**Hand-over after the visit: cargo drone for hill sites**

The customer is a start-up that supplies building sites and mountain huts no truck can reach. They need a heavy-lift octocopter cargo drone. Their first ten must be with the flying crews before next season, and they expect to ask for changes after the first weeks. After that they see 50 a year. They want a sound mid-priced machine, neither the cheapest nor a showpiece.

What it has to do:

- Carry 50 kg on a sling that ends in a ring of 10 mm steel bar. Let the ring go on command in hover, and by hand with the power off.
- Hover for 21 minutes with that load, on no more than 19 kW. Their chargers are for 66.6 V lithium packs. One person changes the packs, so none may weigh over 12 kg.
- Turn its propellers at no more than 2,400 rpm, because of noise near the huts.
- Stay up with the load after one drive fails, long enough to land.
- Fly from pads with a clear circle of 5.1 m.
- Pack down into a trailer bay 2.2 m wide and long and 1.25 m high, standing on its own feet. Two people do this without tools.
- Weigh no more than 130 kg ready to fly, without load.
- Take a 3 g landing on level ground, and a crew member leaning on its outer end with 150 N.
- Work outdoors in rain, dust and sun.

Our side: we have milling, turning, sheet metal, welding and assembly in house. Our regular suppliers cover castings, forgings, extrusions, plastics, rubber, composites, printing, springs, gears, electronics, heat treatment and coating.

# The design

## What the load asks of eight rotors

I allow 108 kg for the aircraft with its packs. The pieces as drawn add up to 122 kg and their leads to about 4 kg, so it is still 18 kg too heavy; the sums here are for the allowance unless they say otherwise. With 50 kg that is 158 kg, or 1,550 N: 194 N a rotor in hover. I set peak thrust at 560 N a rotor, 2.9 times the weight in all.

The drive-out case supports that figure. If one rotor stops, its opposite is stopped too. Both turn the same way, so the two left of that hand must balance four of the other. They then lift 1,550 / 4 = 388 N each.

The other cases:

- Fold at peak thrust: 560 N × 0.83 m, less about 40 N m of arm weight, is about 430 N m.
- Arm root: about 700 N m.
- Landing: 108 × 9.81 × 3 / 4 = 795 N a leg.

## Fitting the discs into 5.1 m

| Layout | Result | Verdict |
|---|---|---|
| Eight 56 inch discs, alternately above and below the arms | 4.62 m swept circle; neighbours overlap, 255 mm apart in height | chosen |
| Eight 52 inch discs side by side, 100 mm between tips | 5.03 m; 560 N needs 2,400 × (56/52)² = 2,780 rpm | too fast |
| Four coaxial pairs of 56 inch | lower rotors work in the upper ones' wake; about a fifth more power, 23 kW | over 19 kW |

At 194 N a 1.42 m disc needs about 1.4 kW ideally, so eight need 11 kW. At 58 % overall that makes 19 kW, an estimate without margin that a thrust stand must confirm.

Four packs of 66.6 V and 30 Ah hold 8.0 kWh. Twenty-one minutes take 6.65 kWh, which leaves 17 %. Each pack weighs 10.5 kg; two larger ones would weigh 21 kg each. Eight packs would bring the aircraft to 150 kg.

## Which way the arms fold

| Fold | Result | Verdict |
|---|---|---|
| Down | hangs beside the legs | chosen |
| Up | the outer arm and pod reach 914 mm past the fold; even with the arms only 400 mm up it stands over 1.3 m | too high |
| Sideways | folds are 589 mm apart, less than the 914 mm that folds, so each arm runs into the next | blocked |

Folding down fixes the leg height. The pin lies 41 mm under the tube's axis and the pod reaches 914 mm, so the arm plane stands at 960 mm. That leaves 5 mm over the floor. Folded, the aircraft measures about 1.9 m over its blades.

## A fold that thrust keeps shut

With the pin below the tube, lift presses the two faces together at the top and pulls on the pin: 430 N m / 0.07 m = 6.1 kN. The 10 mm pin bends between its cheeks at about 345 MPa, so it is hardened 420 steel.

A hook on top carries the arm's weight and a hand leaning on the pod's outer end: (150 × 0.914 + 40) / 0.0775 = 2.3 kN. Its 5 mm pivot pin sees about 520 MPa in bending and is hardened too.

The hook is a 10° wedge. A knurled M6 screw in the lever drives it home and bars the lever. Six turns free it, without tools.

## Carrying 700 N m into thin plates

The arms are 50 × 44 mm carbon tubes, at 700,000 / 4,820 = 145 MPa at the root. Aluminium tubes of that size would add about 5 kg.

Two blocks and two channels join each arm to 3 mm plates, 65 mm apart between mid-planes. The moment becomes a push and a pull of 10.8 kN on two 8 mm spring pins. Each bears on a plate at 5,400 / (8 × 3) = 225 MPa, so the plates are 7075. Clearance screws alone would slip before they took this.

Braces tie neighbouring arms at a radius of 660 mm.

## Drives

| | Hover | One drive out | Peak | Motor gives |
|---|---|---|---|---|
| Thrust | 194 N | 388 N | 560 N | |
| Torque | 12.5 N m | 25 N m | 36 N m | 14 lasting, 36 peak |
| Phase current at 0.212 N m/A | 59 A | 118 A | 170 A | controller 100 lasting, 200 peak |

The motors drive the propellers directly, so there is no reducer. Two sealed 6003 bearings carry thrust either way, because half the pods hang upside down. Rain leaves a hanging pod through holes in its cowl.

## Letting the load go

A 10 mm pin crosses a 16 mm fork. On a dry ring it needs about 490 × (0.5 + 0.13) = 310 N. The bought actuator gives 700 N and has a hand knob. Its 25 mm stroke draws the pin's tip 2 mm clear of the gap.

## Legs

The pads hold the leg tops almost like pins, so the cross rails stop the legs from spreading: 795 × 317 / 267 = 944 N, say 950 N. Each leg bends most at the rail: 795 × 222 / 3,000 = 59 MPa. Welded 6061 keeps roughly 115 MPa beside the weld.

## Pieces at 50 aircraft a year

| Pieces | Material | Process and what it asks |
|---|---|---|
| Hub plates | 7075 | cut flat from 3 mm sheet; pin holes reamed through the closed hub |
| Hinge halves, propeller hub and cap, release fork | 7075 | milled; inside corners rounded for the cutter |
| Root blocks, collars, hangers, pod clamps, motor plates | 6061 | milled from one outline, then slit where they clamp |
| Stator carrier, bell cap, standoffs, ferrules | 6061 | turned |
| Motor shaft | stainless 303 | turned, seats ground |
| Hinge pins, release pin, latch | stainless 420 | turned or milled, hardened |
| Legs, skids, rails | 6061 tube | sawn, coped where they meet, TIG welded; cross rails bolted |
| Braces, struts | 6061 tube | ends pressed flat, so no end fittings |
| Battery trays | 5052 | laser cut and bent, 2 mm |
| Pod shell and cowl | ASA | injection moulded, 400 of each a year; everything opens along one draw |
| Canopy | ASA | vacuum formed on one tool |
| Busbars, bus disc | copper, phenolic | cut flat; disc milled |
| Bus cover | PA12 | powder printed, no tool |

Tubes, blades, frameless motors, controllers, packs, radio, actuator and plugs are bought. That shortens the road to the first ten, and most of our own pieces can change without new tools.

## Leads across the fold

Each arm's power and signal leads run inside the tubes, gripped in both. A loose coil holds about 80 mm of slack, of which the fold takes 55 mm. A conduit guards them at the joint. Each arm has its own 150 A fuse. Hover takes 19,000 / 66.6 / 8 = 36 A, but with one drive out two arms carry 36 × 2^1.5 = 102 A, and 102 × (176 / 158)^1.5 = about 120 A at the 126 kg drawn. With a quarter in hand that is 150 A; a 100 A fuse could open on the way down.

The arm plugs are rated 110 A lasting and 180 A for 30 seconds. At 120 A a 10 mm² lead makes 120² × 0.0019 = 27 W of heat a metre, which warms it by less than 60 K in a minute, so the leads have silicone insulation. The fuse guards them against a short, not the plugs against a lasting overload.

## Assembly and service

1. Weld the side frames, then join them with the cross rails.
2. Add the lower plate, release, busbars and electronics.
3. Screw on the inner arms one by one, then the trays and top plate. Ream and pin the hub.
4. Add braces and struts, then outer arms, pods and propellers.
5. Plug in the arms, close the canopy and strap in the packs.

An outer arm comes off at one pin once its latch is open and its leads are unplugged, freed from their inner grip and drawn out of the inner tube. Packs lift out by their handles.

## Check against the brief

| Target | Verdict |
|---|---|
| 50 kg on a 10 mm ring | met: 16 mm gap, 13 mm above the pin; at 2.9 g the pin bends at 1,420 × 27 / 4 / 98 = 98 MPa and the beam at 710 × 128 / 816 = 111 MPa, below 6061's 240 MPa |
| Release on command and by hand | to be tested under load |
| 21 minutes, 19 kW | power missed: at the 126 kg drawn, hover takes 19 × (176 / 158)^1.5 = 22.3 kW. Twenty-one minutes then take 7.8 of the 8.0 kWh, which leaves 2 % to land on; the 18 kg must come off before this is tested |
| 66.6 V, packs up to 12 kg | met, 10.5 kg |
| 2,400 rpm | to be tested; unloaded, 45 rpm/V would reach 3,000 at 66.6 V, so the controller must limit it |
| One drive out | to be tested; thrust suffices and the 150 A arm fuses hold, but torque and phase current are above the lasting ratings, and at the 126 kg drawn two arm plugs carry about 120 A on a lasting 110 A; how long all these last must be worked out against the time to land |
| 5.1 m circle | met standing, 4.62 m; keeping within the 240 mm left all round in wind is to be tested |
| Trailer bay | met: about 1.9 m, and 1.11 m high even unfolded |
| Two people, no tools | folding met: thumb screws, levers and straps. Loading isn't shown: without packs two people share about 84 kg, so wheels or a ramp have to be worked out |
| 130 kg | to be tested by weighing; estimate 126 kg as drawn, without fold dampers |
| 3 g landing | to be tested; one skid touching first doubles the leg stress to about the weld limit, and at the 126 kg drawn to 2 × 59 × 126 / 108 = 138 MPa, which is above it, so the legs need a stronger tube |
| 150 N on a pod | to be tested; its 2.3 kN at the hook exceeds the lock's estimated 1.5 kN draw, so the faces may part slightly; the lock must draw harder, or the gap be worked out |
| Rain, dust, sun | to be tested; motors are open to air, and the sealing of packs and plugs has to be settled with their makers |
| First ten before the season | not shown; the two moulds are the longest wait, and their delivery time has to be asked |
| Mid price | not costed; own and bought pieces have to be priced before release |

Two more weak spots stay open. The folded pods clear only a flat floor, so the legs must grow; the bay has 140 mm of height to spare. With its lock screw slack, an arm droops about 0.3°, so the lock needs a mark that shows when it is home.

A third is worse: the fold's end stop has no buffer, so arms are lowered by hand, and one that slips can strike or crush whoever stands beside it. The need to hold a slipping arm is missed. Before release each fold needs a damper that lets a loose arm sink slowly against its 40 N m of weight. Its moment, its mounts on both sides of the fold, its room when folded and its own weight have to be worked out.

The 18 kg above the allowance must come off too, and as much again as the dampers weigh, because every kilogram takes about 19,000 × 1.5 / 158 = 180 W more in hover. Which pieces can lose it, and still carry their loads, has to be worked out. The model has no fold dampers and none of that weight taken off.

design.py (build123d, millimetres) builds the pieces and their assembly, and ends with product, the parts list, where each made piece names the folder of its shop programs. Its other words: bodies: what moves as one, the first standing still; joins: how the copies of a body hold; joints: a tree, each at 0 in the pose drawn; stops: copies that meet at the end of a range; springs: their two ends; cables: drawn only; order: each copy with the way it comes from, and how far; show: about six seconds of the product at work; carries: the load of its use; yearly: how many are made in a year; spec: the ratings, loads, sizes and flows of such a product; drives: what moves each axis; tools: tool points with their payload; balances: it walks, flies, swims or balances; tolerances: datums, sizes and fits that matter, by piece. Part 1 of 3:

FILE: design.py
"""Heavy-lift octocopter cargo drone: 50 kg payload, eight 56 inch rotors on folding arms."""
import functools
import math

from build123d import *


# Loads: 560 N of peak thrust a rotor (430 N m at a fold, 700 at a root, 2.8 g on the cargo), a landing at 3 g, 150 N by hand on a pod.

# Layout. An arm's pieces have x outward along the tube and z up from its axis.
ARMS, FIRST_ARM = 8, -67.5
ARM_PITCH = 360 / ARMS
ARM_Z = 960
MOTOR_R, FOLD_R, COLLAR_R, HANGER_R = 1600, 770, 660, 490
ROOT_RS = (170, 320)
PROP_HEADINGS = (27, 69, 116, 157, 17, 58, 112, 163)
STRUT_ARMS = (1, 2, 5, 6)
TRAY_ANGLES = (-45, 45, 135, 225)

# Holes: clearance holes to ISO 273, pitches to ISO 261
CLEAR = {3: 3.4, 4: 4.5, 5: 5.5, 6: 6.6, 8: 9}
PITCH = {3: 0.5, 4: 0.7, 5: 0.8, 6: 1, 8: 1.25}
CORE = {3: 2.5, 4: 3.3, 5: 4.2, 6: 5, 8: 6.8}
LEAD_IN, SLIT, CUTTER_R, CLINCH_HOLE_D = 0.5, 2, 4.2, 5.4
PILOT_PLAY, GLUE_PLAY, PIVOT_PLAY = 0.04, 0.08, 0.1  # on the diameter

# Arm tubes
TUBE_D, TUBE_BORE, TUBE_PLAY = 50, 44, 0.1
TUBE_ROOT_R, TUBE_TIP_X = 160, -48
FERRULE_L, FERRULE_BORE, FERRULE_RIM_D, FERRULE_RIM = 28, 40, 49, 2
LOCATE_AT, LOCATE_D, LOCATE_PLAY, LOCATE_PIN_L = 10, 4, 0.05, 6  # a cross hole near each end of a tube clocks what sits there
DOG_L, DOG_SCREW_L = 3.2, 10  # ISO 4028 M6
ARM_LEADS = {"red": (7, 5, -2), "black": (7, -5, -2), "grey": (3, 0, 5)}  # diameter, y and z in the tube
GRIP_D, GRIP_L, GRIP_AT, CONDUIT_D, CONDUIT_X = 43, 12, 15, 22, -70
TWIST_R, TWIST_PITCH, TWIST_START, TWIST_QUARTERS = 12, 120, 232, 15
BLADE_STRAP_X, BLADE_STRAP_D, BLADE_STRAP_W = -172, 60, 20

# Hub
PLATE_T, HUB_GAP, PLATE_TIP_R, PLATE_TIP_W, OPENING_R = 3, 62, 330, 80, 140
DECK_Z, FLOOR_Z = HUB_GAP / 2 + PLATE_T, -HUB_GAP / 2
BELLY_Z = -DECK_Z
ROOT_BLOCK_W, ROOT_BLOCK_H, ROOT_BLOCK_T, ROOT_BOLT_Y, ROOT_THREAD = 76, 57, 16, 31, 13
WEB_T, WEB_FLANGE, WEB_SEAT_PLAY, SHEAR_PIN_D, SHEAR_PIN_L = 3, 18, 0.1, 8, 70
WEB_Y, WEB_L, WEB_R = ROOT_BLOCK_W / 2 + WEB_T, ROOT_RS[1] - ROOT_RS[0] + ROOT_BLOCK_T, sum(ROOT_RS) / 2
STANDOFF_D, STANDOFF_THREAD = 12, 15
PLATE_SLOT_R, PLATE_SLOT_L, PLATE_SLOT_W, PLATE_HOLE_R, PLATE_HOLE_D = 245, 112, 36, 205, 56

# Collars, braces and struts
RING_R, COLLAR_L, WING_Y, WING_T, LUG_W, LUG_END = 29, 30, 51, 9, 20, 9
COLLAR_PINCH_Z, STRUT_PINCH_Z = -37, -54
BRACE_D, BRACE_WALL, FLAT_L, FLAT_END, DRAIN_D, DRAIN_AT = 25, 1.5, 32, 10, 3, 70
HANGER_L, HANGER_SCREW_Y, HANGER_TOP, HANGER_BOTTOM, HANGER_END = 20, 41, 7, -10, 48

# Fold joint: x from the plane where the halves meet
PIVOT_Z, KNUCKLE_R, KNUCKLE_FLAT, HEEL_X, FOLD_ANGLE = -41, 12, 11.3, 12.5, 90
FLANGE_R, SLEEVE_R, CABLE_BORE, MOUTH_CHAMFER = 30, 28, 40, 2
INNER_FLANGE, INNER_SOCKET_X, INNER_L, OUTER_FLANGE, OUTER_L = 16, 18, 80, 12, 90
FORK_W, KNUCKLE_W, SIDE_PLAY, RELIEF_R = 44, 24, 0.2, 3.2
FOLD_PIN_D, BUSH_D, BUSH_L = 10, 12, 12  # ISO 3547 bushes
PIN_PLAY, PIN_RIM, PIN_HEAD_T, PIN_TAIL, GROOVE_PLAY = 0.04, 1.5, 2, 3.5, 0.05
CLIPS = {5: (4, 9, 0.7), 8: (6, 12, 0.7), 10: (8, 16, 1)}  # DIN 6799, by the pin: groove, outside, thickness
CATCH_X, CATCH_Z, CATCH_D, EAR_W, EAR_TOP, EAR_FLOOR = -8, 36.5, 8, 35, 44, 28.5
HOOK_WEDGE, HOOK_TIP, HOOK_TIP_W, HOOK_ROOM = 10, 5, 16, 3  # the wedge takes up 0.3 either way between the halves
LATCH_X, LATCH_Z, LATCH_W, LATCH_PIN_D, LATCH_ANGLE, LATCH_END = 50, 34.5, 22, 5, 9.5, 110
LOCK_X, LOCK_L, LOCK_NECK, LOCK_HEAD_D, LOCK_HEAD_T = 84, 20, 4, 24, 5  # DIN 653 M6: the plain neck under its head stays clear of the latch
LOCK_TURNS, LOCK_OUT_TURNS = 6, 14  # until the handle is free, and until the screw is out
PAD_Z, POST_L, POST_W, POST_TOP, WINDOW_L = 29, 14, 10, 39.5, 26
SPRING_X, SPRING_SEAT_Z, SPRING_POCKET_D = 70, 26.5, 6.5
SPRING_D, SPRING_WIRE, SPRING_COILS, SPRING_FITTED, SPRING_FREE = 6, 0.7, 5, 12, 15
KEEL_W, KEEL_Z, KEEL_BLEND, PINCH_XS, PINCH_Z, PINCH_SEAT_D = 16, -38, 8.5, (46, 80), -32.5, 8
SCALLOP_XS, SCALLOP_R, SAW_R, SAW_X, SAW_TOP = (26, 63), 11, 31.5, 45, -23

# Pod: x outward from the motor axis, z from the tube's axis toward the propeller
POD_CLAMP_XS, POD_CLAMP_T, POD_SCREW_Y, POD_EAR_Y, POD_EAR_Z = (-120, -58), 16, 33, 39, -18
MOUNT_Z, MOUNT_T, MOUNT_R, MOUNT_TAIL_X, MOUNT_TAIL_W = 34, 10, 66, -130, 80
MOUNT_TOP = MOUNT_Z + MOUNT_T
MOUNT_WINDOWS = [(-89, 0, 42, 50), (-30, 35, 26, 12), (-30, -35, 26, 12), (43, 0, 14, 30), (0, 42, 24, 14), (0, -42, 24, 14)]
PILOT_D, PILOT_L, CARRIER_SCREW_R, CARRIER_SEAT_D, CARRIER_SEAT_DEPTH = 44, 4, 28.5, 9.5, 5.5
CARRIER_D, STATOR_BORE, STATOR_Z, STATOR_L, CARRIER_TOP = 76, 68, 56, 26, 86
CARRIER_VENT_D, CARRIER_VENT_R, CARRIER_THREAD, KEY_D, KEY_R, KEY_L = 10, 27.5, 14, 3, 34, 10
MOUNT_VENT_D, CARRIER_DRAIN_W = 7, 6
STATOR_D, SLOTS, POLES, AIR_GAP, COIL_END = 128, 36, 42, 0.6, 5
BELL_D, BELL_BORE, BELL_Z, BELL_TOP = 140, 134, 50, 94
BELL_PIN_D, BELL_PIN_L, BELL_PIN_Z, BELL_PIN_ANGLES = 2, 8, 91.5, (0, 120, 240)
BEARING_BORE, BEARING_D, BEARING_W, BEARING_ZS, BEARING_PRESS, SHOULDER_D = 17, 35, 10, (46, 76), 0.02, 31  # 6003 to ISO 15
JOURNAL_PRESS, SLEEVE_BORE = 0.005, 17.2  # k5 journal in an N7 housing
SHAFT_END = BEARING_ZS[0] + 0.5  # short of the lower ring's face, so that the washer clamps the rings
CAP_Z, CAP_RIM_T, CAP_CONE_Z, CAP_BOSS_D, CAP_TOP, CAP_NOSE_D = 89, 1.5, 97, 56, 102, 22
SLEEVE_L = BEARING_ZS[1] - BEARING_ZS[0] - BEARING_W
CAP_VENTS, CAP_VENT_RS, CAP_SPOKE = 6, (35, 61), 11
SHAFT_SEAT_D, SHAFT_PRESS, SHAFT_HEAD_D, SHAFT_HEAD_T, SHAFT_THREAD = 18, 0.04, 22, 4, 18
HUB_W, HUB_T, HUB_CAP_T, HUB_EYE_R, HUB_SCREW_X, HUB_SCREW_Y = 48, 17, 7, 22, 12, 15
BLADE_X, BLADE_ROOT_W, BLADE_ROOT_T, BLADE_STOP_GAP, BLADE_ANGLE = 45, 44, 14, 0.4, 90
SHOULDER_SCREW_D, SHOULDER_SCREW_L, WASHER_T = 10, 30, 2  # ISO 7379
THRUST_BORE, THRUST_T, BLADE_PLAY = 10.2, 1.5, 0.1  # thrust washers as wide as the root carry the flapping moment
DISC_D, DISC_T, DISC_FREE, DISC_FITTED, DISC_POCKET_D = 20, 0.8, 1.35, 1, 20.5  # DIN 2093 B 20: 660 N keep a folded blade in place
HUB_BLOCK_H = BLADE_ROOT_T + 2 * THRUST_T + BLADE_PLAY
HUB_TOP = CAP_TOP + HUB_T + HUB_BLOCK_H
BLADE_Z = CAP_TOP + HUB_T + THRUST_T + BLADE_ROOT_T / 2
# Blade stations: from the pivot, chord, thickness, leading edge, droop, angle (20 inch pitch)
BLADE_ROWS = [(24, 40, 12, 20, 0, 0), (50, 54, 13, 26, 0, 9), (86, 86, 13, 38, 0, 18), (122, 104, 12, 43, 1, 21), (200, 102, 11, 44, 1, 17),
              (330, 89, 9, 42, 0, 12), (470, 72, 7, 37, -4, 9), (590, 56, 5, 31, -9, 7), (638, 44, 4, 21, -13, 7), (666, 20, 2, -1, -18, 6)]
ESC_X, ESC_L, ESC_W, ESC_H, ESC_FIN, ESC_EAR_Y, ESC_EAR_T, ESC_FOOT = 21, 56, 90, 35, 20, 52, 4, 5
PHASE_XS, PHASE_Y = (-23, -30, -37), 35
# Cover levels: z, inner end and its half width, waist from and to, its half width, outer end and its half width, corner radius;
# then the height of the inside's level, and how far it is set in
SHELL_ROWS = [(-37, -134, 40, -32, 16, 48, 66, 24, 14, -34.5, 1.2), (-20, -148, 45, -36, 22, 80.2, 80, 28, 18, -18.7, 2.5),
              (-0.2, -150, 46, -36, 24, 81, 84, 28, 18, -0.2, 2.5)]
COWL_ROWS = [(0.2, -150, 46, -36, 24, 81, 84, 28, 18, 0.2, 2.5), (20, -149.3, 45.2, -36, 24, 80.2, 82, 28, 18, 19.8, 2.5),
             (46.5, -148.3, 44.2, -30, 28, 71, 72, 30, 30, 44, 2.2)]
COVER_WALL, COVER_GAP, COVER_DRAFT, COWL_OPENING_R = 2.5, 0.6, 1, 55
CHANNEL_XS, CHANNEL_W = (-170, 44), 52
LOUVRES, LOUVRE_SPOT, LOUVRE_SIZE, LOUVRE_PITCH, LOUVRE_ANGLE = 7, (-44, 52), (38, 3), 11.5, 50
TOWERS, TOWER_D, TOWER_BORE, TOWER_FLOOR = [(-89, 36), (-89, -36), (57, 17), (57, -17)], 12, 8, 2.5
COWL_SCREWS = [(61, 0), (-15, 59), (-15, -59)]
HUMP_X, HUMP_TOP, HUMP_FOOT, HUMP_ROOF, LIGHT_SIZE, LIGHT_LEAD = -110, 64, (70, 78), (60, 62), (34, 48, 11), (-100, -12)
HUMP_DRAIN_D, HUMP_DRAIN_X = 5, 23  # each side of the light

# Landing gear: heights from the floor. The walls are sized for the soft metal beside the welds
SKID_X, SKID_Z, SKID_L, SKID_D, SKID_WALL, BOOT_D, BOOT_BORE, BOOT_L, BOOT_END = 520, 26, 990, 45, 2.5, 52, 44, 140, 5
LEG_XY, LEG_D, LEG_WALL, PAD_T, PAD_W, PAD_BOLT_Y = 203, 38, 3.5, 5, 54, 32
LEG_TOP_Z = ARM_Z + BELLY_Z - PAD_T
LEG_SPLAY = math.degrees(math.atan2(SKID_X - LEG_XY, LEG_TOP_Z - SKID_Z))
LEG_L = math.hypot(SKID_X - LEG_XY, LEG_TOP_Z - SKID_Z)
RAIL_D, RAIL_WALL, SIDE_RAIL_Z, CROSS_RAIL_Z, VENT_D, VENT_AT = 28, 3, 612, 654, 4, 70
STUB_D, STUB_WALL, STUB_L, STUB_BOLT, STUB_GRIP = 32, 1.8, 78, 62, 48
TAB_W, TAB_T, TAB_HOLE_Z, TAB_SADDLE_R, TAB_GAP, TAB_FOOT_Z = 26, 8, 40, 19, 0.55, 10

# Battery trays: x outward between two arms
TRAY_T, TRAY_BEND_R, TRAY_W, TRAY_XS, TRAY_FLOOR_Z, TRAY_TOP = 2, 2, 260, (347, 548), -140, 25
TRAY_LIP_W, TRAY_LIP_H, TRAY_FLARE_L, TRAY_FLARE, TRAY_HEEL_X, TRAY_SHOULDER_X = 216, 15, 15, 30, 290, 392
TRAY_TAB_W, TRAY_TAB_R, TRAY_FOOT_W, TRAY_FOOT_END = 44, 8, 28, 10
TRAY_WINDOWS, TRAY_WINDOW_Z, TRAY_WINDOW_H = [(401, 78), (491, 74)], -64, 36
TRAY_FLOOR_SLOTS, TRAY_FLOOR_SLOT = (-66, 0, 66), (150, 44)
PACK_X, PACK_SIZE, STRAP_X, STRAP_W, STRAP_T, STRAP_SLOT = 447.5, (200, 226, 122), 455, 30, 2, 3
HANDLE_ROOM, HANDLE_BAR, HANDLE_W, PACK_BUTTON, PACK_BUTTON_D = (110, 36), 10, 22, (520, 70), 16
PACK_PLUG_Y, PACK_PLUG_Z, PACK_PLUG, PACK_NOSE, PACK_PIN_D, PACK_PIN_Y = 70, -80, (42, 42, 24), (22, 34, 16), 8, 7

# Canopy: the sizes of its inside, which lies on the forming tool
CANOPY_WALL, CANOPY_BOTTOM, CANOPY_EAVE, CANOPY_SIDE, CANOPY_END, CANOPY_DRAFT = 1.6, -20, 41, 329, 383, 9
# Roof stations: y, crown, spine edge (x, z), valley x, wing crest (x, z)
CANOPY_ROWS = [(-420, 54, 84, 50, 112, 190, 43), (-220, 91, 120, 84, 160, 238, 52), (0, 105, 132, 97, 178, 255, 59),
               (220, 91, 120, 84, 160, 238, 52), (420, 54, 84, 50, 112, 190, 43)]
CANOPY_CHANNEL, ARM_NOTCH_D, ARM_NOTCH_Z = 7, 68, -6
EAVE_R = 2.5  # the hot sheet can't follow a sharp eave
CREASES, CREASE_R = [((24, -350, 64.5), (32, -160, 92)), ((78, -110, 99), (92, 60, 100.5))], 7  # from and to, on each side of the spine
CANOPY_SCREW_R, DIMPLE_D = 296, 16

# Cargo release
BEAM_L, BEAM_W, BEAM_T, BEAM_BOLT_Y, BEAM_LEAD_D = 350, 50, 12, 160, 15
FORK_BASE, FORK_BOLT, CHEEK_GAP, CHEEK_T, CHEEK_W, CHEEK_H = (50, 84, 10), (16, 32), 16, 15, 24, 30
RELEASE_Z, RELEASE_D, RELEASE_TIP_Y, RELEASE_L, RELEASE_STROKE = -74, 10, 15, 47, 25
RELEASE_PLAY, RELEASE_NOSE, RELEASE_BUSH_D = 0.08, 1.5, 12  # ISO 3547 bushes
COUPLING_D, COUPLING_DEPTH, CROSS_PIN_D, CROSS_PIN_Z, ROD_D, ROD_L, ROD_END, ROD_EYE_D = 6.8, 10, 3, 5, 6, 75, 9, 3.5
ACTUATOR_YS, ACTUATOR_W, ACTUATOR_H, ACTUATOR_EAR_X, ACTUATOR_EAR_YS, ACTUATOR_LEAD = (-148, -58), 28, 66, 19.5, (-120, -75), (0, -134)

# Power and avionics
BUS_DISC_R, BUS_DISC_T, BUS_T, PLUS_RS, MINUS_RS, PLUS_SCREW_R, MINUS_SCREW_R = 102, 12, 2, (26, 48), (80, 98), 37, 89
BUS_Z, BUS_OPENING_D, BUS_THREAD = FLOOR_Z + BUS_DISC_T, 48, 7.5
PLUS_STUD, MINUS_STUD, STUD_LS, TERMINAL_SIZE, BARREL_D, BARREL_XS = (36, 0), (88, 8), {5: 12, 6: 15}, (22, 13, 2.5), 9.5, (13, 29)
FUSE_RS, FUSE_BODY, FUSE_TAB_T = (37, 67), (16, 12, 8), 1
PACK_LEAD_D, SADDLE_R, SADDLE_SIZE, SADDLE_THREAD, TIE_W, TIE_T = 10, 150, (14, 24, 17), 9, 5, 1.2
SOCKET_XS, SOCKET_TAB_RS, SOCKET_PIN_R, CONTACT_D, ARM_PLUG, ARM_NOSE = (74, 102), (60, 76), 89, 5, (26, 22, 15), (12, 18, 11)
NOSE_PLAY, BARB, BARB_AT, TONGUE_T = 0.1, 0.6, 0.7, 1.2
LID_Z, LID_WALL, LID_PLAY, POST_D, POST_H, PACK_NOTCH_W, CONVERTER_NOTCH = 18, 2, 0.5, 8, 23, 31, (18, 12)
BOARD_W, BOARD_CORNER, BOARD_T, BOARD_HOLE_R = 190, 56, 1.6, 60
BOARD_Z = BUS_Z + POST_H
ESC_SOCKET_R, PACK_SOCKET_R = 87, 85
BOARD_SOCKETS = {"supply A": (84, 0), "supply B": (-84, 0), "radio": (0, 85), "release": (0, -84),
                 "power A": (18, 45), "power B": (-18, 45), "data": (0, 45), "motors A": (-12, -45), "motors B": (12, -45)}
AERIAL_X, AERIAL_D, AERIAL_L, AERIAL_FOOT_D, AERIAL_FOOT_L, AERIAL_STEM = 295, 9, 180, 14, 14, 12
FOAM_W, FOAM_T, CONTROLLER_SIZE, RADIO_SIZE, RADIO_Y, GNSS_Y = 48, 3, (52, 64, 17), (60, 76, 20), 225, -225
CONVERTER_X, CONVERTER_SIZE, CONVERTER_EAR_Y = 235, (54, 60, 22), 36
CAMERA_Y, CAMERA_EAR_X, CAMERA_LEAD_Y = 285, 22, 240
LEAD_HOLES, LEAD_HOLE_D, GROMMET_WALL, GROMMET_LIP, GROMMET_BARB = [ACTUATOR_LEAD, (0, CAMERA_LEAD_Y)], 12, 2, 2, 0.5


def polar(r, angle):
    return (r * math.cos(math.radians(angle)), r * math.sin(math.radians(angle)))


def turned(x, y, angle):
    c, s = polar(1, angle)
    return (x * c - y * s, x * s + y * c)


def four(x, y):
    return [(x, y), (-x, y), (-x, -y), (x, -y)]


def leg_x(z):
    return LEG_XY + (LEG_TOP_Z - z) * math.tan(math.radians(LEG_SPLAY))


ARM_ANGLES = [FIRST_ARM + k * ARM_PITCH for k in range(ARMS)]
ROOT_BOLTS = [turned(r, s * ROOT_BOLT_Y, a) for a in ARM_ANGLES for r in ROOT_RS for s in (1, -1)]
SHEAR_PINS = [turned(WEB_R, s * ROOT_BOLT_Y, a) for a in ARM_ANGLES for s in (1, -1)]
WEB_BOLTS = [(r - WEB_R, WEB_Y - ROOT_BOLT_Y) for r in ROOT_RS]
PAD_BOLTS = [(x, y + s * PAD_BOLT_Y) for x, y in four(LEG_XY, LEG_XY) for s in (1, -1)]
BEAM_BOLTS = [(0, BEAM_BOLT_Y), (0, -BEAM_BOLT_Y)]
BOARD_HOLES = [polar(BOARD_HOLE_R, 90 * k) for k in range(4)]
PLUS_SCREWS, MINUS_SCREWS = ([polar(r, 90 * k) for k in range(4)] for r in (PLUS_SCREW_R, MINUS_SCREW_R))
PLUS_STUDS, MINUS_STUDS = ([turned(*stud, a) for a in TRAY_ANGLES] for stud in (PLUS_STUD, MINUS_STUD))
FUSE_STUDS = [polar(FUSE_RS[0], a) for a in ARM_ANGLES]
AERIALS = [(AERIAL_X, 0), (-AERIAL_X, 0)]
CONVERTER_SCREWS = [(s * CONVERTER_X, t * CONVERTER_EAR_Y) for s in (1, -1) for t in (1, -1)]
CAMERA_SCREWS = [(CAMERA_EAR_X, CAMERA_Y), (-CAMERA_EAR_X, CAMERA_Y)]
ACTUATOR_SCREWS = [(s * ACTUATOR_EAR_X, y) for y in ACTUATOR_EAR_YS for s in (1, -1)]
CANOPY_SCREWS = [polar(CANOPY_SCREW_R, a) for a in TRAY_ANGLES]
POD_SCREWS = [(x, s * POD_SCREW_Y) for x in POD_CLAMP_XS for s in (1, -1)]
CARRIER_SCREWS = [polar(CARRIER_SCREW_R, 45 + 90 * k) for k in range(4)]
CARRIER_VENTS = [polar(CARRIER_VENT_R, 90 * k) for k in range(1, 4)]
ESC_SCREWS = [(ESC_X, ESC_EAR_Y), (ESC_X, -ESC_EAR_Y)]
HUB_SCREWS = four(HUB_SCREW_X, HUB_SCREW_Y)
BLADE_PIVOTS = [(BLADE_X, 0), (-BLADE_X, 0)]
TRAY_TAB = turned(HANGER_R, -HANGER_SCREW_Y, ARM_PITCH / 2)
TRAY_FOOT = turned(ROOT_RS[1], -ROOT_BOLT_Y, ARM_PITCH / 2)
BRACE_R, BRACE_HALF = turned(COLLAR_R, -WING_Y, ARM_PITCH / 2)
# A strut lies beside its collar's lug, in a plane parallel to the arm, and ends on a tab on the side rail.
STRUT_Y, TAB_Y = LUG_W / 2 + BRACE_WALL, LUG_W / 2 - TAB_T / 2
TAB_R = (leg_x(SIDE_RAIL_Z) - TAB_Y * math.sin(math.radians(ARM_PITCH / 2))) / math.cos(math.radians(ARM_PITCH / 2))
STRUT_RUN, STRUT_RISE = COLLAR_R - TAB_R, ARM_Z + STRUT_PINCH_Z - SIDE_RAIL_Z - TAB_HOLE_Z
STRUT_SPAN = math.hypot(STRUT_RUN, STRUT_RISE)
CROSS_RAIL_HALF = round(leg_x(CROSS_RAIL_Z) - STUB_L + STUB_GRIP)
CROSS_BOLT_X = leg_x(CROSS_RAIL_Z) - STUB_BOLT
INNER_TUBE_L = FOLD_R - INNER_SOCKET_X - FERRULE_RIM - TUBE_ROOT_R
OUTER_TUBE_R = FOLD_R + OUTER_FLANGE + FERRULE_RIM
OUTER_TUBE_L = MOTOR_R + TUBE_TIP_X - OUTER_TUBE_R
INNER_LOCATE_X, OUTER_LOCATE_X = -INNER_SOCKET_X - FERRULE_RIM - LOCATE_AT, OUTER_FLANGE + FERRULE_RIM + LOCATE_AT
LOW, HIGH = (Align.CENTER, Align.CENTER, Align.MIN), (Align.CENTER, Align.CENTER, Align.MAX)


# Features that many pieces have


def side_plane(y):
    """Faces +y, with the piece's x and -z as its axes."""
    return Plane((0, y, 0), x_dir=(1, 0, 0), z_dir=(0, 1, 0))


def holes(plane, spots, d, depth):
    with Locations(plane), Locations(*spots):
        Cylinder(d / 2, depth, align=HIGH, mode=Mode.SUBTRACT)


def lead_ins(plane, spots, d, size=LEAD_IN):
    with Locations(plane), Locations(*spots):
        Cone(d / 2, d / 2 + size, size, align=HIGH, mode=Mode.SUBTRACT)


def blind_threads(plane, spots, m, depth):
    holes(plane, spots, m, depth)
    holes(plane, spots, CORE[m], depth + 3 * PITCH[m])


def block(xs, ys, zs, mode=Mode.ADD):
    with Locations((sum(xs) / 2, sum(ys) / 2, sum(zs) / 2)):
        Box(abs(xs[1] - xs[0]), abs(ys[1] - ys[0]), abs(zs[1] - zs[0]), mode=mode)


def patch(xs, ys, mode=Mode.ADD):
    with Locations((sum(xs) / 2, sum(ys) / 2)):
        Rectangle(abs(xs[1] - xs[0]), abs(ys[1] - ys[0]), mode=mode)


def outline(points, mode=Mode.ADD):
    area = sum(a[0] * b[1] - b[0] * a[1] for a, b in zip(points, [*points[1:], points[0]]))
    Polygon(*(points if area > 0 else points[::-1]), align=None, mode=mode)


def round_corners(sketch, radius, inside=True, where=lambda v: True):
    """Rounds a sketch's inside corners for the cutter, or its outside ones."""
    face = sketch.sketch_local.face()
    share = lambda v: sum(face.is_inside(Vector(v) + Vector(*polar(0.1, 10 * k + 3))) for k in range(36))
    fillet([v for v in sketch.vertices() if where(v) and (share(v) > 20 if inside else share(v) < 16)], radius)


def lathe(points):
    """Revolves a section (radius, z) about z."""
    with BuildSketch(Plane.XZ) as section:
        outline(points)
    revolve(section.sketch, Axis.Z)


def ring(bore, d, length):
    with BuildPart() as piece:
        lathe([(bore / 2, 0), (d / 2, 0), (d / 2, length), (bore / 2, length)])
    return piece.part


def tube(d, wall, xs):
    with BuildSketch(Plane.YZ.offset(xs[0])) as section:
        Circle(d / 2)
        Circle(d / 2 - wall, mode=Mode.SUBTRACT)
    extrude(section.sketch, amount=xs[1] - xs[0])


def tube_seat(length):
    """The bore of a clamp that is centred on x = 0."""
    holes(Plane.YZ.offset(length / 2), [(0, 0)], TUBE_D, length)
    for plane in (Plane.YZ, Plane.ZY):
        lead_ins(plane.offset(length / 2), [(0, 0)], TUBE_D)


# Hub


def hub_plate(gaps):
    with BuildSketch() as plan:
        outline([turned(PLATE_TIP_R, s * PLATE_TIP_W / 2, a) for a in ARM_ANGLES for s in (-1, 1)])
        with PolarLocations(PLATE_SLOT_R, ARMS, FIRST_ARM):
            SlotOverall(PLATE_SLOT_L, PLATE_SLOT_W, mode=Mode.SUBTRACT)
        with Locations(*[polar(PLATE_HOLE_R, a) for a in gaps]):
            Circle(PLATE_HOLE_D / 2, mode=Mode.SUBTRACT)
    extrude(plan.sketch, amount=PLATE_T)
    holes(Plane.XY.offset(PLATE_T), ROOT_BOLTS + PAD_BOLTS + BEAM_BOLTS, CLEAR[6], PLATE_T)
    holes(Plane.XY.offset(PLATE_T), SHEAR_PINS, SHEAR_PIN_D, PLATE_T)


def make_lower_plate():
    with BuildPart() as plate:
        hub_plate(TRAY_ANGLES)
        top = Plane.XY.offset(PLATE_T)
        holes(top, BOARD_HOLES + CONVERTER_SCREWS + CAMERA_SCREWS, 3, PLATE_T)
        holes(top, LEAD_HOLES, LEAD_HOLE_D, PLATE_T)
        holes(top, AERIALS, CLEAR[6], PLATE_T)
        holes(top, [polar(SADDLE_R, a) for a in TRAY_ANGLES], CLEAR[4], PLATE_T)
    return plate.part


def make_top_plate():
    with BuildPart() as plate:
        hub_plate((0, 180, *TRAY_ANGLES))
        with BuildSketch() as opening:
            RegularPolygon(OPENING_R, ARMS, rotation=FIRST_ARM)
            fillet(opening.vertices(), 20)
        extrude(amount=PLATE_T, mode=Mode.SUBTRACT)
        holes(Plane.XY.offset(PLATE_T), CANOPY_SCREWS, CLINCH_HOLE_D, PLATE_T)  # for M4 clinch nuts of the hardened kind
    return plate.part


def make_root_block():
    # Bonded and pinned on the tube; each hub plate has its own screws, so an arm stands on the lower plate alone.
    with BuildPart() as root:
        with BuildSketch(Plane.YZ):
            RectangleRounded(ROOT_BLOCK_W, ROOT_BLOCK_H, 2)
        extrude(amount=ROOT_BLOCK_T / 2, both=True)
        tube_seat(ROOT_BLOCK_T)
        for face in (Plane.XY, Plane.XY.rotated((180, 0, 0))):
            blind_threads(face.offset(ROOT_BLOCK_H / 2), [(0, ROOT_BOLT_Y), (0, -ROOT_BOLT_Y)], 6, ROOT_THREAD)
        holes(Plane.XY.offset(ROOT_BLOCK_H / 2), [(0, 0)], LOCATE_D, ROOT_BLOCK_H / 2)
    return root.part


def web_seats():
    """Where the flanges are milled to fit over a root block."""
    with BuildSketch() as seats, Locations((WEB_L / 2, 0), (-WEB_L / 2, 0)):
        RectangleRounded(2 * (ROOT_BLOCK_T + CUTTER_R), ROOT_BLOCK_H + WEB_SEAT_PLAY, CUTTER_R)
    return seats.sketch


def make_root_web():
    # A channel on each side of an arm joins its two blocks, and hands the arm's moment to the plates as a push and a pull on its shear pin.
    seats = web_seats()
    with BuildPart() as web:
        with BuildSketch(Plane.YZ):
            patch((-HUB_GAP / 2, HUB_GAP / 2), (0, WEB_FLANGE))
            patch((WEB_T - HUB_GAP / 2, HUB_GAP / 2 - WEB_T), (WEB_T, WEB_FLANGE), Mode.SUBTRACT)
        extrude(amount=WEB_L / 2, both=True)
        extrude(Pos(0, 0, WEB_T) * seats, amount=WEB_FLANGE, mode=Mode.SUBTRACT)
        holes(side_plane(HUB_GAP / 2), [(x, -z) for x, z in WEB_BOLTS], CLEAR[6], HUB_GAP)
        holes(side_plane(HUB_GAP / 2), [(0, ROOT_BOLT_Y - WEB_Y)], SHEAR_PIN_D, HUB_GAP)
    return web.part


def make_standoff():
    with BuildPart() as post:
        Cylinder(STANDOFF_D / 2, HUB_GAP)
        chamfer(post.edges().filter_by(GeomType.CIRCLE), LEAD_IN)
        for end in (Plane.XY, Plane.YX):
            blind_threads(end.offset(HUB_GAP / 2), [(0, 0)], 6, STANDOFF_THREAD)
    return post.part


def make_arm_tube(length):
    with BuildPart() as arm:
        tube(TUBE_D - TUBE_PLAY, (TUBE_D - TUBE_PLAY - TUBE_BORE) / 2, (0, length))
        holes(Plane.XY.offset(TUBE_D / 2), [(LOCATE_AT, 0), (length - LOCATE_AT, 0)], LOCATE_D + LOCATE_PLAY, TUBE_D)
    return arm.part


def make_lead_grip():
    # Seals a tube's end, and takes the pull of the leads.
    with BuildPart() as grip:
        with BuildSketch(Plane.YZ):
            Circle(GRIP_D / 2)
            for d, y, z in ARM_LEADS.values():
                with Locations((y, z)):
                    Circle(d / 2, mode=Mode.SUBTRACT)
        extrude(amount=GRIP_L)
    return grip.part


def make_tube_ferrule():
    # Carries the squeeze of a clamp or socket, and keeps the leads off the carbon's edge.
    bore, seat, rim = FERRULE_BORE / 2, (TUBE_BORE - TUBE_PLAY) / 2, FERRULE_RIM_D / 2
    with BuildPart() as ferrule:
        lathe([(bore, -FERRULE_RIM), (rim, -FERRULE_RIM), (rim, 0), (seat, 0), (seat, FERRULE_L - LEAD_IN),
               (seat - LEAD_IN, FERRULE_L), (bore + LEAD_IN, FERRULE_L), (bore, FERRULE_L - LEAD_IN)])
    return ferrule.part


def collar(pinch_z):
    with BuildPart() as piece:
        with BuildSketch(Plane.YZ) as section:
            Circle(RING_R)
            patch((-WING_Y - LUG_END, WING_Y + LUG_END), (-BRACE_WALL - WING_T, -BRACE_WALL))
            patch((-LUG_W / 2, LUG_W / 2), (pinch_z - LUG_END, 0))
            round_corners(section, CUTTER_R)
            round_corners(section, 2, inside=False)
            patch((-SLIT / 2, SLIT / 2), (2 * pinch_z, 0), Mode.SUBTRACT)
        extrude(amount=COLLAR_L / 2, both=True)
        tube_seat(COLLAR_L)
        holes(Plane.XY, [(0, WING_Y), (0, -WING_Y)], 6, 2 * WING_T)
        holes(side_plane(LUG_W / 2), [(0, -pinch_z)], 6, LUG_W)
        holes(side_plane(LUG_W / 2), [(0, -pinch_z)], CLEAR[6], LUG_W / 2)
    return piece.part


def make_brace_collar():
    return collar(COLLAR_PINCH_Z)


def make_strut_collar():
    return collar(STRUT_PINCH_Z)


def make_tray_hanger():
    with BuildPart() as hanger:
        with BuildSketch(Plane.YZ) as section:
            Circle(RING_R)
            patch((0, HANGER_END), (HANGER_BOTTOM, HANGER_TOP))
            round_corners(section, CUTTER_R)
            round_corners(section, 2, inside=False)
            patch((0, 2 * HANGER_END), (-SLIT / 2, SLIT / 2), Mode.SUBTRACT)
        extrude(amount=HANGER_L / 2, both=True)
        tube_seat(HANGER_L)
        holes(Plane.XY.offset(HANGER_TOP), [(0, HANGER_SCREW_Y)], 6, HANGER_TOP - HANGER_BOTTOM)
        holes(Plane.XY.offset(HANGER_TOP), [(0, HANGER_SCREW_Y)], CLEAR[6], HANGER_TOP)
    return hanger.part


def flattened_tube(span):
    """A tube with both ends pressed flat, and a bolt hole in each, span apart."""
    half, width, taper = span / 2 + FLAT_END, math.pi * (BRACE_D - BRACE_WALL) / 2 + BRACE_WALL, 1.2 * BRACE_D
    turns = [90 * k + s for k in range(4) for s in (-1, 1)]

    def transition(x0, x1, wall):
        flat = Wire.make_rect(width - 2 * wall, max(2 * (BRACE_WALL - wall), 0.2))
        flat = flat.fillet_2d(0.08, flat.vertices())
        arcs = [Edge.make_circle(BRACE_D / 2 - wall, start_angle=a, end_angle=b) for a, b in zip(turns, [*turns[1:], turns[0] + 360])]
        return Solid.make_loft([Plane.YZ.offset(x0) * flat, Plane.YZ.offset(x1) * Wire(arcs)], ruled=True)

    with BuildPart() as piece:
        tube(BRACE_D, BRACE_WALL, (FLAT_L + taper - half, half - FLAT_L - taper))
        for s in (1, -1):
            ends = (s * (half - FLAT_L), s * (half - FLAT_L - taper))
            add(transition(*ends, 0) - transition(*ends, BRACE_WALL))
            block((s * half, ends[0]), (-width / 2, width / 2), (-BRACE_WALL, BRACE_WALL))
        holes(Plane.XY.offset(BRACE_WALL), [(span / 2, 0), (-span / 2, 0)], CLEAR[6], 2 * BRACE_WALL)
        holes(Plane.XY, [(half - DRAIN_AT, 0), (DRAIN_AT - half, 0)], DRAIN_D, BRACE_D)
    return piece.part


def make_ring_brace():
    return flattened_tube(2 * BRACE_HALF)


def make_strut():
    return flattened_tube(STRUT_SPAN)


# Fold joint


def make_inner_hinge_half():
    stop_z, slot = PIVOT_Z + HEEL_X, KNUCKLE_W / 2 + SIDE_PLAY
    with BuildPart() as half:
        with BuildSketch(Plane.YZ) as section:
            Circle(FLANGE_R)
            patch((-EAR_W / 2, EAR_W / 2), (0, EAR_TOP))
            patch((-FORK_W / 2, FORK_W / 2), (PIVOT_Z - KNUCKLE_FLAT, 0))
            patch((-LATCH_W / 2 - SIDE_PLAY, LATCH_W / 2 + SIDE_PLAY), (EAR_FLOOR, 2 * EAR_TOP), Mode.SUBTRACT)
            round_corners(section, RELIEF_R)
            patch((-slot, slot), (2 * PIVOT_Z, stop_z), Mode.SUBTRACT)
            with Locations((slot - RELIEF_R, stop_z), (RELIEF_R - slot, stop_z)):
                Circle(RELIEF_R, mode=Mode.SUBTRACT)
        extrude(amount=-INNER_FLANGE)
        with BuildSketch(Plane.YZ.offset(-INNER_FLANGE)):
            Circle(SLEEVE_R)
        extrude(amount=INNER_FLANGE - INNER_L)
        with BuildSketch(Plane.XZ.offset(slot), Plane.XZ.offset(-FORK_W / 2)):
            with Locations((0, PIVOT_Z)):
                Circle(KNUCKLE_R)
            patch((0, KNUCKLE_R), (PIVOT_Z - KNUCKLE_FLAT, PIVOT_Z + KNUCKLE_FLAT), Mode.INTERSECT)
        extrude(amount=FORK_W / 2 - slot)
        holes(Plane.ZY.offset(INNER_L), [(0, 0)], TUBE_D, INNER_L - INNER_SOCKET_X)
        lead_ins(Plane.ZY.offset(INNER_L), [(0, 0)], TUBE_D)
        holes(Plane.YZ, [(0, 0)], CABLE_BORE, INNER_L)
        lead_ins(Plane.YZ, [(0, 0)], CABLE_BORE, MOUTH_CHAMFER)
        holes(Plane.XY, [(INNER_LOCATE_X, 0)], LOCATE_D, SLEEVE_R)
        holes(side_plane(FORK_W / 2), [(0, -PIVOT_Z)], FOLD_PIN_D, FORK_W)
        holes(side_plane(EAR_W / 2), [(CATCH_X, -CATCH_Z)], CATCH_D, EAR_W)
    return half.part


def make_outer_hinge_half():
    with BuildPart() as half:
        with BuildSketch(Plane.YZ) as flange:
            Circle(FLANGE_R)
            patch((-KNUCKLE_W / 2, KNUCKLE_W / 2), (PIVOT_Z - KNUCKLE_FLAT, 0))
            round_corners(flange, RELIEF_R)
        extrude(amount=OUTER_FLANGE)
        with BuildSketch(Plane.YZ.offset(OUTER_FLANGE)) as sleeve:
            Circle(SLEEVE_R)
            patch((-POST_W / 2, POST_W / 2), (0, POST_TOP))
            patch((-KEEL_W / 2, KEEL_W / 2), (KEEL_Z, 0))
            round_corners(sleeve, KEEL_BLEND)
        extrude(amount=OUTER_L - OUTER_FLANGE)
        with BuildSketch(Plane.XZ):  # the knuckle, with the heel that stops the fold
            with Locations((0, PIVOT_Z)):
                Circle(KNUCKLE_R)
            outline([(0, PIVOT_Z), (-KNUCKLE_R, PIVOT_Z), (-HEEL_X, PIVOT_Z - 3), (-HEEL_X, PIVOT_Z - KNUCKLE_FLAT), (0, PIVOT_Z - KNUCKLE_FLAT)])
            patch((-HEEL_X, 0), (PIVOT_Z - KNUCKLE_FLAT, PIVOT_Z + KNUCKLE_FLAT), Mode.INTERSECT)
        extrude(amount=KNUCKLE_W / 2, both=True)
        block((0, OUTER_L), (-FLANGE_R, FLANGE_R), (PAD_Z, POST_TOP), Mode.SUBTRACT)
        with BuildSketch(Plane.XY.offset(PAD_Z)), Locations((LATCH_X, 0)):
            RectangleRounded(POST_L, POST_W, 3)
        extrude(amount=POST_TOP - PAD_Z)
        holes(Plane.XY.offset(PAD_Z), [(SPRING_X, 0)], SPRING_POCKET_D, PAD_Z - SPRING_SEAT_Z)
        holes(Plane.XY.offset(PAD_Z), [(OUTER_LOCATE_X, 0)], 6, PAD_Z)
        holes(Plane.YZ.offset(OUTER_L), [(0, 0)], TUBE_D, OUTER_L - OUTER_FLANGE)
        lead_ins(Plane.YZ.offset(OUTER_L), [(0, 0)], TUBE_D)
        holes(Plane.ZY, [(0, 0)], CABLE_BORE, OUTER_L)
        lead_ins(Plane.ZY, [(0, 0)], CABLE_BORE, MOUTH_CHAMFER)
        with BuildSketch(Plane.XZ), Locations((SAW_X + OUTER_L / 2, SAW_TOP - SAW_R)):
            SlotCenterToCenter(OUTER_L, 2 * SAW_R)
        extrude(amount=SLIT / 2, both=True, mode=Mode.SUBTRACT)
        side, pinches = side_plane(FLANGE_R), [(x, -PINCH_Z) for x in PINCH_XS]
        holes(side, [(x, PAD_Z + SCALLOP_R) for x in SCALLOP_XS], 2 * SCALLOP_R, 2 * FLANGE_R)
        holes(side, pinches, 4, 2 * FLANGE_R)
        holes(side, pinches, CLEAR[4], FLANGE_R)
        holes(side, pinches, PINCH_SEAT_D, FLANGE_R - KEEL_W / 2 + 1)
        holes(side, [(0, -PIVOT_Z)], BUSH_D, 2 * FLANGE_R)
        holes(side, [(LATCH_X, -LATCH_Z)], LATCH_PIN_D, 2 * FLANGE_R)
    return half.part


HANDLE_Z = PAD_Z + (OUTER_L - LATCH_X) * math.tan(math.radians(LATCH_ANGLE))


def hook_x(z):
    """The hook's wedge face, which lies against the catch pin."""
    return CATCH_X - CATCH_D / 2 / math.cos(math.radians(HOOK_WEDGE)) + (z - CATCH_Z) * math.tan(math.radians(HOOK_WEDGE))


def make_latch():
    # The hook's ramp rides over the catch pin as the arm is raised, and its wedge drops behind the pin.
    # The lock screw jacks the handle up: that draws the halves together with about 1.5 kN, and bars the handle, which frees the hook when it is pressed.
    # Below the wedge the hook has a land that is square to the line to its pivot, so that the arm's weight can't cam it open while the screw is slack
    # The tip is narrower than the lever, so that it sinks between the round corners at the foot of the ears
    roof, tip, belly = CATCH_Z + CATCH_D / 2 + HOOK_ROOM, CATCH_Z - HOOK_TIP, PAD_Z + 1
    nose, land, back = hook_x(CATCH_Z) - 9, hook_x(LATCH_Z), roof + 8
    with BuildPart() as latch:
        with BuildSketch(Plane.XZ) as side:
            outline([(land, LATCH_Z), (land, tip), (land - 2.5, tip), (nose, roof - HOOK_ROOM), (nose, back), (8, back), (LATCH_X + 8, POST_TOP + 3.5),
                     (LATCH_END, HANDLE_Z + 5), (LATCH_END, HANDLE_Z), (LATCH_X + 13, HANDLE_Z), (LATCH_X + 5, belly),
                     (LATCH_X - 18, belly), (LATCH_X - 24, roof - 5), (8, roof), (hook_x(roof), roof)])
            round_corners(side, CUTTER_R)
            round_corners(side, 2, inside=False, where=lambda v: v.Y > HANDLE_Z + 1)
            with Locations((LATCH_X, LATCH_Z)):
                Circle(LATCH_PIN_D / 2, mode=Mode.SUBTRACT)
        extrude(amount=LATCH_W / 2, both=True)
        for s in (1, -1):
            block((nose, CATCH_X), (s * HOOK_TIP_W / 2, s * LATCH_W / 2), (tip, LATCH_Z), Mode.SUBTRACT)
        with BuildSketch(), Locations((LATCH_X, 0)):
            RectangleRounded(WINDOW_L, POST_W + 2 * SIDE_PLAY, RELIEF_R)
        extrude(amount=back, mode=Mode.SUBTRACT)
        holes(Plane.XY.offset(SPRING_SEAT_Z + SPRING_FITTED), [(SPRING_X, 0)], SPRING_POCKET_D, SPRING_FITTED)
        holes(Plane.XY.offset(back), [(LOCK_X, 0)], 6, back)
    return latch.part


def make_latch_spring():
    with BuildPart() as spring:
        lathe([(SPRING_D / 2 - SPRING_WIRE, 0), (SPRING_D / 2, 0), (SPRING_D / 2, SPRING_FITTED), (SPRING_D / 2 - SPRING_WIRE, SPRING_FITTED)])
    return spring.part


def clip_pin(d, grip):
    """A hardened pin whose head bears on z = 0, with a groove for an E-clip beyond its grip."""
    r, head, (groove_d, _, clip_t), clip = (d - PIN_PLAY) / 2, d / 2 + PIN_RIM, CLIPS[d], grip + SIDE_PLAY
    groove, end = clip + clip_t + GROOVE_PLAY, clip + PIN_TAIL
    with BuildPart() as pin:
        lathe([(0, -PIN_HEAD_T), (head, -PIN_HEAD_T), (head, 0), (r, 0), (r, clip), (groove_d / 2, clip),
               (groove_d / 2, groove), (r, groove), (r, end - LEAD_IN), (r - LEAD_IN, end), (0, end)])
    return pin.part


def make_fold_pin():
    return clip_pin(FOLD_PIN_D, FORK_W)


def make_catch_pin():
    return clip_pin(CATCH_D, EAR_W)


def make_latch_pin():
    return clip_pin(LATCH_PIN_D, LATCH_W)


# Pod


def make_pod_clamp():
    with BuildPart() as clamp:
        with BuildSketch(Plane.YZ) as section:
            Circle(RING_R)
            patch((-POD_EAR_Y, POD_EAR_Y), (POD_EAR_Z, MOUNT_Z))
            round_corners(section, CUTTER_R)
            round_corners(section, 1, inside=False)
            patch((0, 2 * POD_EAR_Y), (-SLIT / 2, SLIT / 2), Mode.SUBTRACT)
        extrude(amount=POD_CLAMP_T / 2, both=True)
        tube_seat(POD_CLAMP_T)
        holes(Plane.XY.offset(MOUNT_Z), [(0, POD_SCREW_Y), (0, -POD_SCREW_Y)], CLEAR[5], MOUNT_Z - POD_EAR_Z)
        holes(Plane.XY, [(0, 0)], 6, RING_R)
    return clamp.part


def make_motor_plate():
    with BuildPart() as plate:
        with BuildSketch(Plane.XY.offset(MOUNT_Z)) as plan:
            Circle(MOUNT_R)
            patch((MOUNT_TAIL_X, 0), (-MOUNT_TAIL_W / 2, MOUNT_TAIL_W / 2))
            round_corners(plan, 12)
            round_corners(plan, 5, inside=False)
            for x, y, length, width in MOUNT_WINDOWS:
                with Locations((x, y)):
                    RectangleRounded(length, width, 5.5, mode=Mode.SUBTRACT)
        extrude(amount=MOUNT_T)
        top = Plane.XY.offset(MOUNT_TOP)
        holes(top, [(0, 0)], PILOT_D, MOUNT_T)
        lead_ins(top, [(0, 0)], PILOT_D)
        holes(top, CARRIER_SCREWS, CLEAR[5], MOUNT_T)
        holes(Plane.XY.offset(MOUNT_Z + CARRIER_SEAT_DEPTH), CARRIER_SCREWS, CARRIER_SEAT_D, CARRIER_SEAT_DEPTH)
        holes(top, CARRIER_VENTS, MOUNT_VENT_D, MOUNT_T)
        holes(top, POD_SCREWS, 5, MOUNT_T)
        holes(top, TOWERS + COWL_SCREWS + ESC_SCREWS, 4, MOUNT_T)
    return plate.part


def carrier_drain():
    """A notch through the pilot into a vent: in a hanging pod it keeps rain from standing on the bearing's seal."""
    with BuildSketch() as drain:
        SlotCenterPoint((-PILOT_D / 2, 0), (-CARRIER_VENT_R, 0), CARRIER_DRAIN_W)
    return drain.sketch


def make_stator_carrier():
    drain = carrier_drain()
    c, pilot, seat, bore = LEAD_IN, (PILOT_D - PILOT_PLAY) / 2, (STATOR_BORE - GLUE_PLAY) / 2, (BEARING_D - BEARING_PRESS) / 2
    foot, lower = MOUNT_TOP - PILOT_L, BEARING_ZS[0] + BEARING_W
    with BuildPart() as carrier:
        lathe([(bore + c, foot), (pilot - c, foot), (pilot, foot + c), (pilot, MOUNT_TOP), (CARRIER_D / 2, MOUNT_TOP), (CARRIER_D / 2, STATOR_Z),
               (seat, STATOR_Z), (seat, CARRIER_TOP - c), (seat - c, CARRIER_TOP), (bore + c, CARRIER_TOP), (bore, CARRIER_TOP - c),
               (bore, BEARING_ZS[1]), (SHOULDER_D / 2, BEARING_ZS[1]), (SHOULDER_D / 2, lower), (bore, lower), (bore, foot + c)])
        top = Plane.XY.offset(CARRIER_TOP)
        holes(top, CARRIER_VENTS, CARRIER_VENT_D, CARRIER_TOP - MOUNT_TOP)
        holes(top, CARRIER_SCREWS, CLEAR[6], CARRIER_TOP - MOUNT_TOP - CARRIER_THREAD)
        holes(top, CARRIER_SCREWS, 5, CARRIER_TOP - MOUNT_TOP)
        holes(top, [(KEY_R, 0)], KEY_D, CARRIER_TOP - STATOR_Z - STATOR_L + KEY_L)
        extrude(Pos(0, 0, foot) * drain, amount=BEARING_ZS[0] - foot, mode=Mode.SUBTRACT)
    return carrier.part


def make_stator():
    with BuildPart() as stator:
        lathe([(STATOR_BORE / 2, STATOR_Z), (STATOR_D / 2, STATOR_Z), (STATOR_D / 2, STATOR_Z + STATOR_L), (STATOR_BORE / 2, STATOR_Z + STATOR_L)])
        with BuildSketch(Plane.XY.offset(STATOR_Z - COIL_END)), PolarLocations(STATOR_D / 2 - 13, SLOTS):
            Rectangle(20, 6.6)
        extrude(amount=STATOR_L + 2 * COIL_END)
        holes(Plane.XY.offset(STATOR_Z + STATOR_L), [(KEY_R, 0)], KEY_D, KEY_L)
    return stator.part


def bell_pin_holes():
    """Three spring pins back up the bond between the magnet ring and its cap."""
    for angle in BELL_PIN_ANGLES:
        holes(Plane((*polar(BELL_D / 2, angle), BELL_PIN_Z), z_dir=(*polar(1, angle), 0)), [(0, 0)], BELL_PIN_D, BELL_PIN_L)


def make_magnet_ring():
    with BuildPart() as ring:
        lathe([(BELL_BORE / 2, BELL_Z), (BELL_D / 2, BELL_Z), (BELL_D / 2, BELL_TOP), (BELL_BORE / 2, BELL_TOP)])
        with BuildSketch(Plane.XY.offset(STATOR_Z)), PolarLocations(STATOR_D / 2 + AIR_GAP + 1.5, POLES):
            Rectangle(3, 8)
        extrude(amount=STATOR_L)
        bell_pin_holes()
    return ring.part

def make_bell_cap():
    c, spigot, bore = LEAD_IN, (BELL_BORE - GLUE_PLAY) / 2, SHAFT_SEAT_D / 2
    with BuildPart() as cap:
        lathe([(bore, CARRIER_TOP), (CAP_NOSE_D / 2, CARRIER_TOP), (CAP_NOSE_D / 2, CAP_Z), (spigot - c, CAP_Z), (spigot, CAP_Z + c), (spigot, BELL_TOP),
               (BELL_D / 2, BELL_TOP), (BELL_D / 2, BELL_TOP + CAP_RIM_T - c), (BELL_D / 2 - c, BELL_TOP + CAP_RIM_T), (CAP_BOSS_D / 2, CAP_CONE_Z),
               (CAP_BOSS_D / 2, CAP_TOP), (bore + c, CAP_TOP), (bore, CAP_TOP - c)])
        with BuildSketch(Plane.XY.offset(CAP_Z)) as vents:
            Circle(CAP_VENT_RS[1])
            Circle(CAP_VENT_RS[0], mode=Mode.SUBTRACT)
            with PolarLocations(BELL_D / 4, CAP_VENTS):
                Rectangle(BELL_D / 2, CAP_SPOKE, mode=Mode.SUBTRACT)
            fillet(vents.vertices(), 6)
        extrude(amount=CAP_TOP - CAP_Z, mode=Mode.SUBTRACT)
        holes(Plane.XY.offset(CAP_TOP), HUB_SCREWS, 6, CAP_TOP - CAP_Z)
        bell_pin_holes()
    return cap.part


def make_motor_shaft():
    c, r, seat, head = LEAD_IN, (BEARING_BORE + JOURNAL_PRESS) / 2, (SHAFT_SEAT_D + SHAFT_PRESS) / 2, (SHAFT_HEAD_D - PILOT_PLAY) / 2
    end, top = SHAFT_END, CAP_TOP + SHAFT_HEAD_T
    with BuildPart() as shaft:
        lathe([(0, end), (r - c, end), (r, end + c), (r, CARRIER_TOP + 1), (seat, CARRIER_TOP + 3), (seat, CAP_TOP), (head, CAP_TOP),
               (head, top - c), (head - c, top), (0, top)])
        blind_threads(Plane.YX.offset(-end), [(0, 0)], 6, SHAFT_THREAD)
    return shaft.part


def make_bearing_sleeve():
    # Stands between the inner rings, so that neither pressing nor the shaft screw loads the balls.
    return ring(SLEEVE_BORE, CAP_NOSE_D, SLEEVE_L)


HUB_BLOCK_L = 2 * (BLADE_X - BLADE_ROOT_W / 2 - BLADE_STOP_GAP)


def hub_outline():
    """The middle block, with flanks that run tangent into an eye round each blade's pivot."""
    run, rise = HUB_BLOCK_L / 2 - BLADE_X, HUB_W / 2
    x, y = polar(HUB_EYE_R, math.degrees(math.atan2(rise, run) - math.acos(HUB_EYE_R / math.hypot(run, rise))))
    flank = [(BLADE_X + x, -y), (BLADE_X + x, y), (HUB_BLOCK_L / 2, HUB_W / 2), (-HUB_BLOCK_L / 2, HUB_W / 2)]
    outline(flank + [(-x, -y) for x, y in flank])
    with Locations(*BLADE_PIVOTS):
        Circle(HUB_EYE_R)


def make_propeller_hub():
    with BuildPart() as hub:
        with BuildSketch(Plane.XY.offset(CAP_TOP)):
            hub_outline()
        extrude(amount=HUB_T)
        block((-HUB_BLOCK_L / 2, HUB_BLOCK_L / 2), (-HUB_W / 2, HUB_W / 2), (CAP_TOP + HUB_T, HUB_TOP))
        top = Plane.XY.offset(HUB_TOP)
        holes(top, [(0, 0)], SHAFT_HEAD_D, HUB_TOP - CAP_TOP)
        lead_ins(Plane.YX.offset(-CAP_TOP), [(0, 0)], SHAFT_HEAD_D)
        holes(top, HUB_SCREWS, CLEAR[6], HUB_TOP - CAP_TOP)
        holes(top, BLADE_PIVOTS, 8, HUB_TOP - CAP_TOP)
        holes(top, BLADE_PIVOTS, SHOULDER_SCREW_D, SHOULDER_SCREW_L - HUB_CAP_T)
    return hub.part


def make_hub_cap():
    with BuildPart() as cap:
        with BuildSketch(Plane.XY.offset(HUB_TOP)):
            hub_outline()
        extrude(amount=HUB_CAP_T)
        top = Plane.XY.offset(HUB_TOP + HUB_CAP_T)
        holes(top, HUB_SCREWS, CLEAR[6], HUB_CAP_T)
        holes(top, BLADE_PIVOTS, SHOULDER_SCREW_D + PIVOT_PLAY, HUB_CAP_T)
        holes(Plane.XY.offset(HUB_TOP + DISC_FITTED - BLADE_PLAY), BLADE_PIVOTS, DISC_POCKET_D, DISC_FITTED)
    return cap.part


def aerofoil(x, chord, thick, lead, droop, angle):
    """A cambered section whose leading edge is toward +y and raised by the blade angle."""
    def point(u, side):
        half = 5 * thick * (0.2969 * math.sqrt(u) - 0.126 * u - 0.3516 * u ** 2 + 0.2843 * u ** 3 - 0.1015 * u ** 4) + 0.3 * u
        y, z = turned(lead - u * chord, side * half + 0.1 * chord * (u * (1 - u) - 0.2) * min(angle, 6) / 6, angle)
        return (x, y, z + droop)
    shares = (1, 0.75, 0.5, 0.27, 0.1, 0.025)
    points = [*(point(u, 1) for u in shares), point(0, 0), *(point(u, -1) for u in shares[::-1])]
    return Wire([Edge.make_spline(points, parameters=[0, 2.5, 5, 7.3, 9, 9.9, 10.4, 10.9, 11.8, 13.5, 15.8, 18.3, 20.8]), Edge.make_line(points[-1], points[0])])


@functools.cache
def make_blade_ccw():
    with BuildPart() as blade:
        with BuildSketch():
            Circle(BLADE_ROOT_W / 2)
            patch((0, HUB_W / 2 + 6), (-BLADE_ROOT_W / 2, BLADE_ROOT_W / 2))
            Circle(SHOULDER_SCREW_D / 2 + 0.03, mode=Mode.SUBTRACT)
        extrude(amount=BLADE_ROOT_T / 2, both=True)
        add(Solid.make_loft([aerofoil(*row) for row in BLADE_ROWS]))
    return blade.part


def make_blade_cw():
    with BuildPart() as blade:
        add(make_blade_ccw())
        mirror(about=Plane.XZ, mode=Mode.REPLACE)
    return blade.part


def make_speed_controller():
    # It stands on two feet, so that air passes between it and the motor plate.
    with BuildPart() as esc:
        with BuildSketch(Plane.XY.offset(MOUNT_Z)), Locations((ESC_X, 0)):
            RectangleRounded(20, 2 * ESC_EAR_Y + 12, 5)
        extrude(amount=-ESC_FOOT - ESC_EAR_T)
        block((0, ESC_L), (-ESC_W / 2, ESC_W / 2), (MOUNT_Z - ESC_FOOT, MOUNT_Z), Mode.SUBTRACT)
        with BuildSketch(Plane.XY.offset(MOUNT_Z - ESC_FOOT)), Locations((ESC_X, 0)):
            RectangleRounded(ESC_L, ESC_W, 4)
        extrude(amount=-ESC_H)
        with Locations((ESC_X, 0, MOUNT_Z - ESC_FOOT - ESC_H)), GridLocations(0, 8, 1, 10):
            Box(ESC_L - 4, 2.5, ESC_FIN, align=HIGH)
        holes(Plane.XY.offset(MOUNT_Z), ESC_SCREWS, CLEAR[4], ESC_FOOT + ESC_EAR_T)
    return esc.part


def pod_body(rows, inside=False):
    """The faceted body through the rows, or the room inside it."""
    sections = []
    for z, x0, w0, x1, x2, w1, x3, w3, radius, inner_z, inset in rows:
        half = [(x0, -w0), (x1, -w1), (x2, -w1), (x3, -w3)]
        with BuildSketch(Plane.XY.offset(inner_z if inside else z)) as level:
            outline(half + [(x, -y) for x, y in half[::-1]])
            fillet(level.vertices(), radius)
            if inside:
                offset(amount=-inset)
        sections.append(level.sketch.face().outer_wire())
    return Solid.make_loft(sections, ruled=True)


def tower(spot, d, top, bottom):
    """A drafted round that is d across at its top."""
    return Solid.make_cone(d / 2 + (top - bottom) * math.tan(math.radians(COVER_DRAFT)), d / 2, top - bottom, Plane((*spot, bottom)))
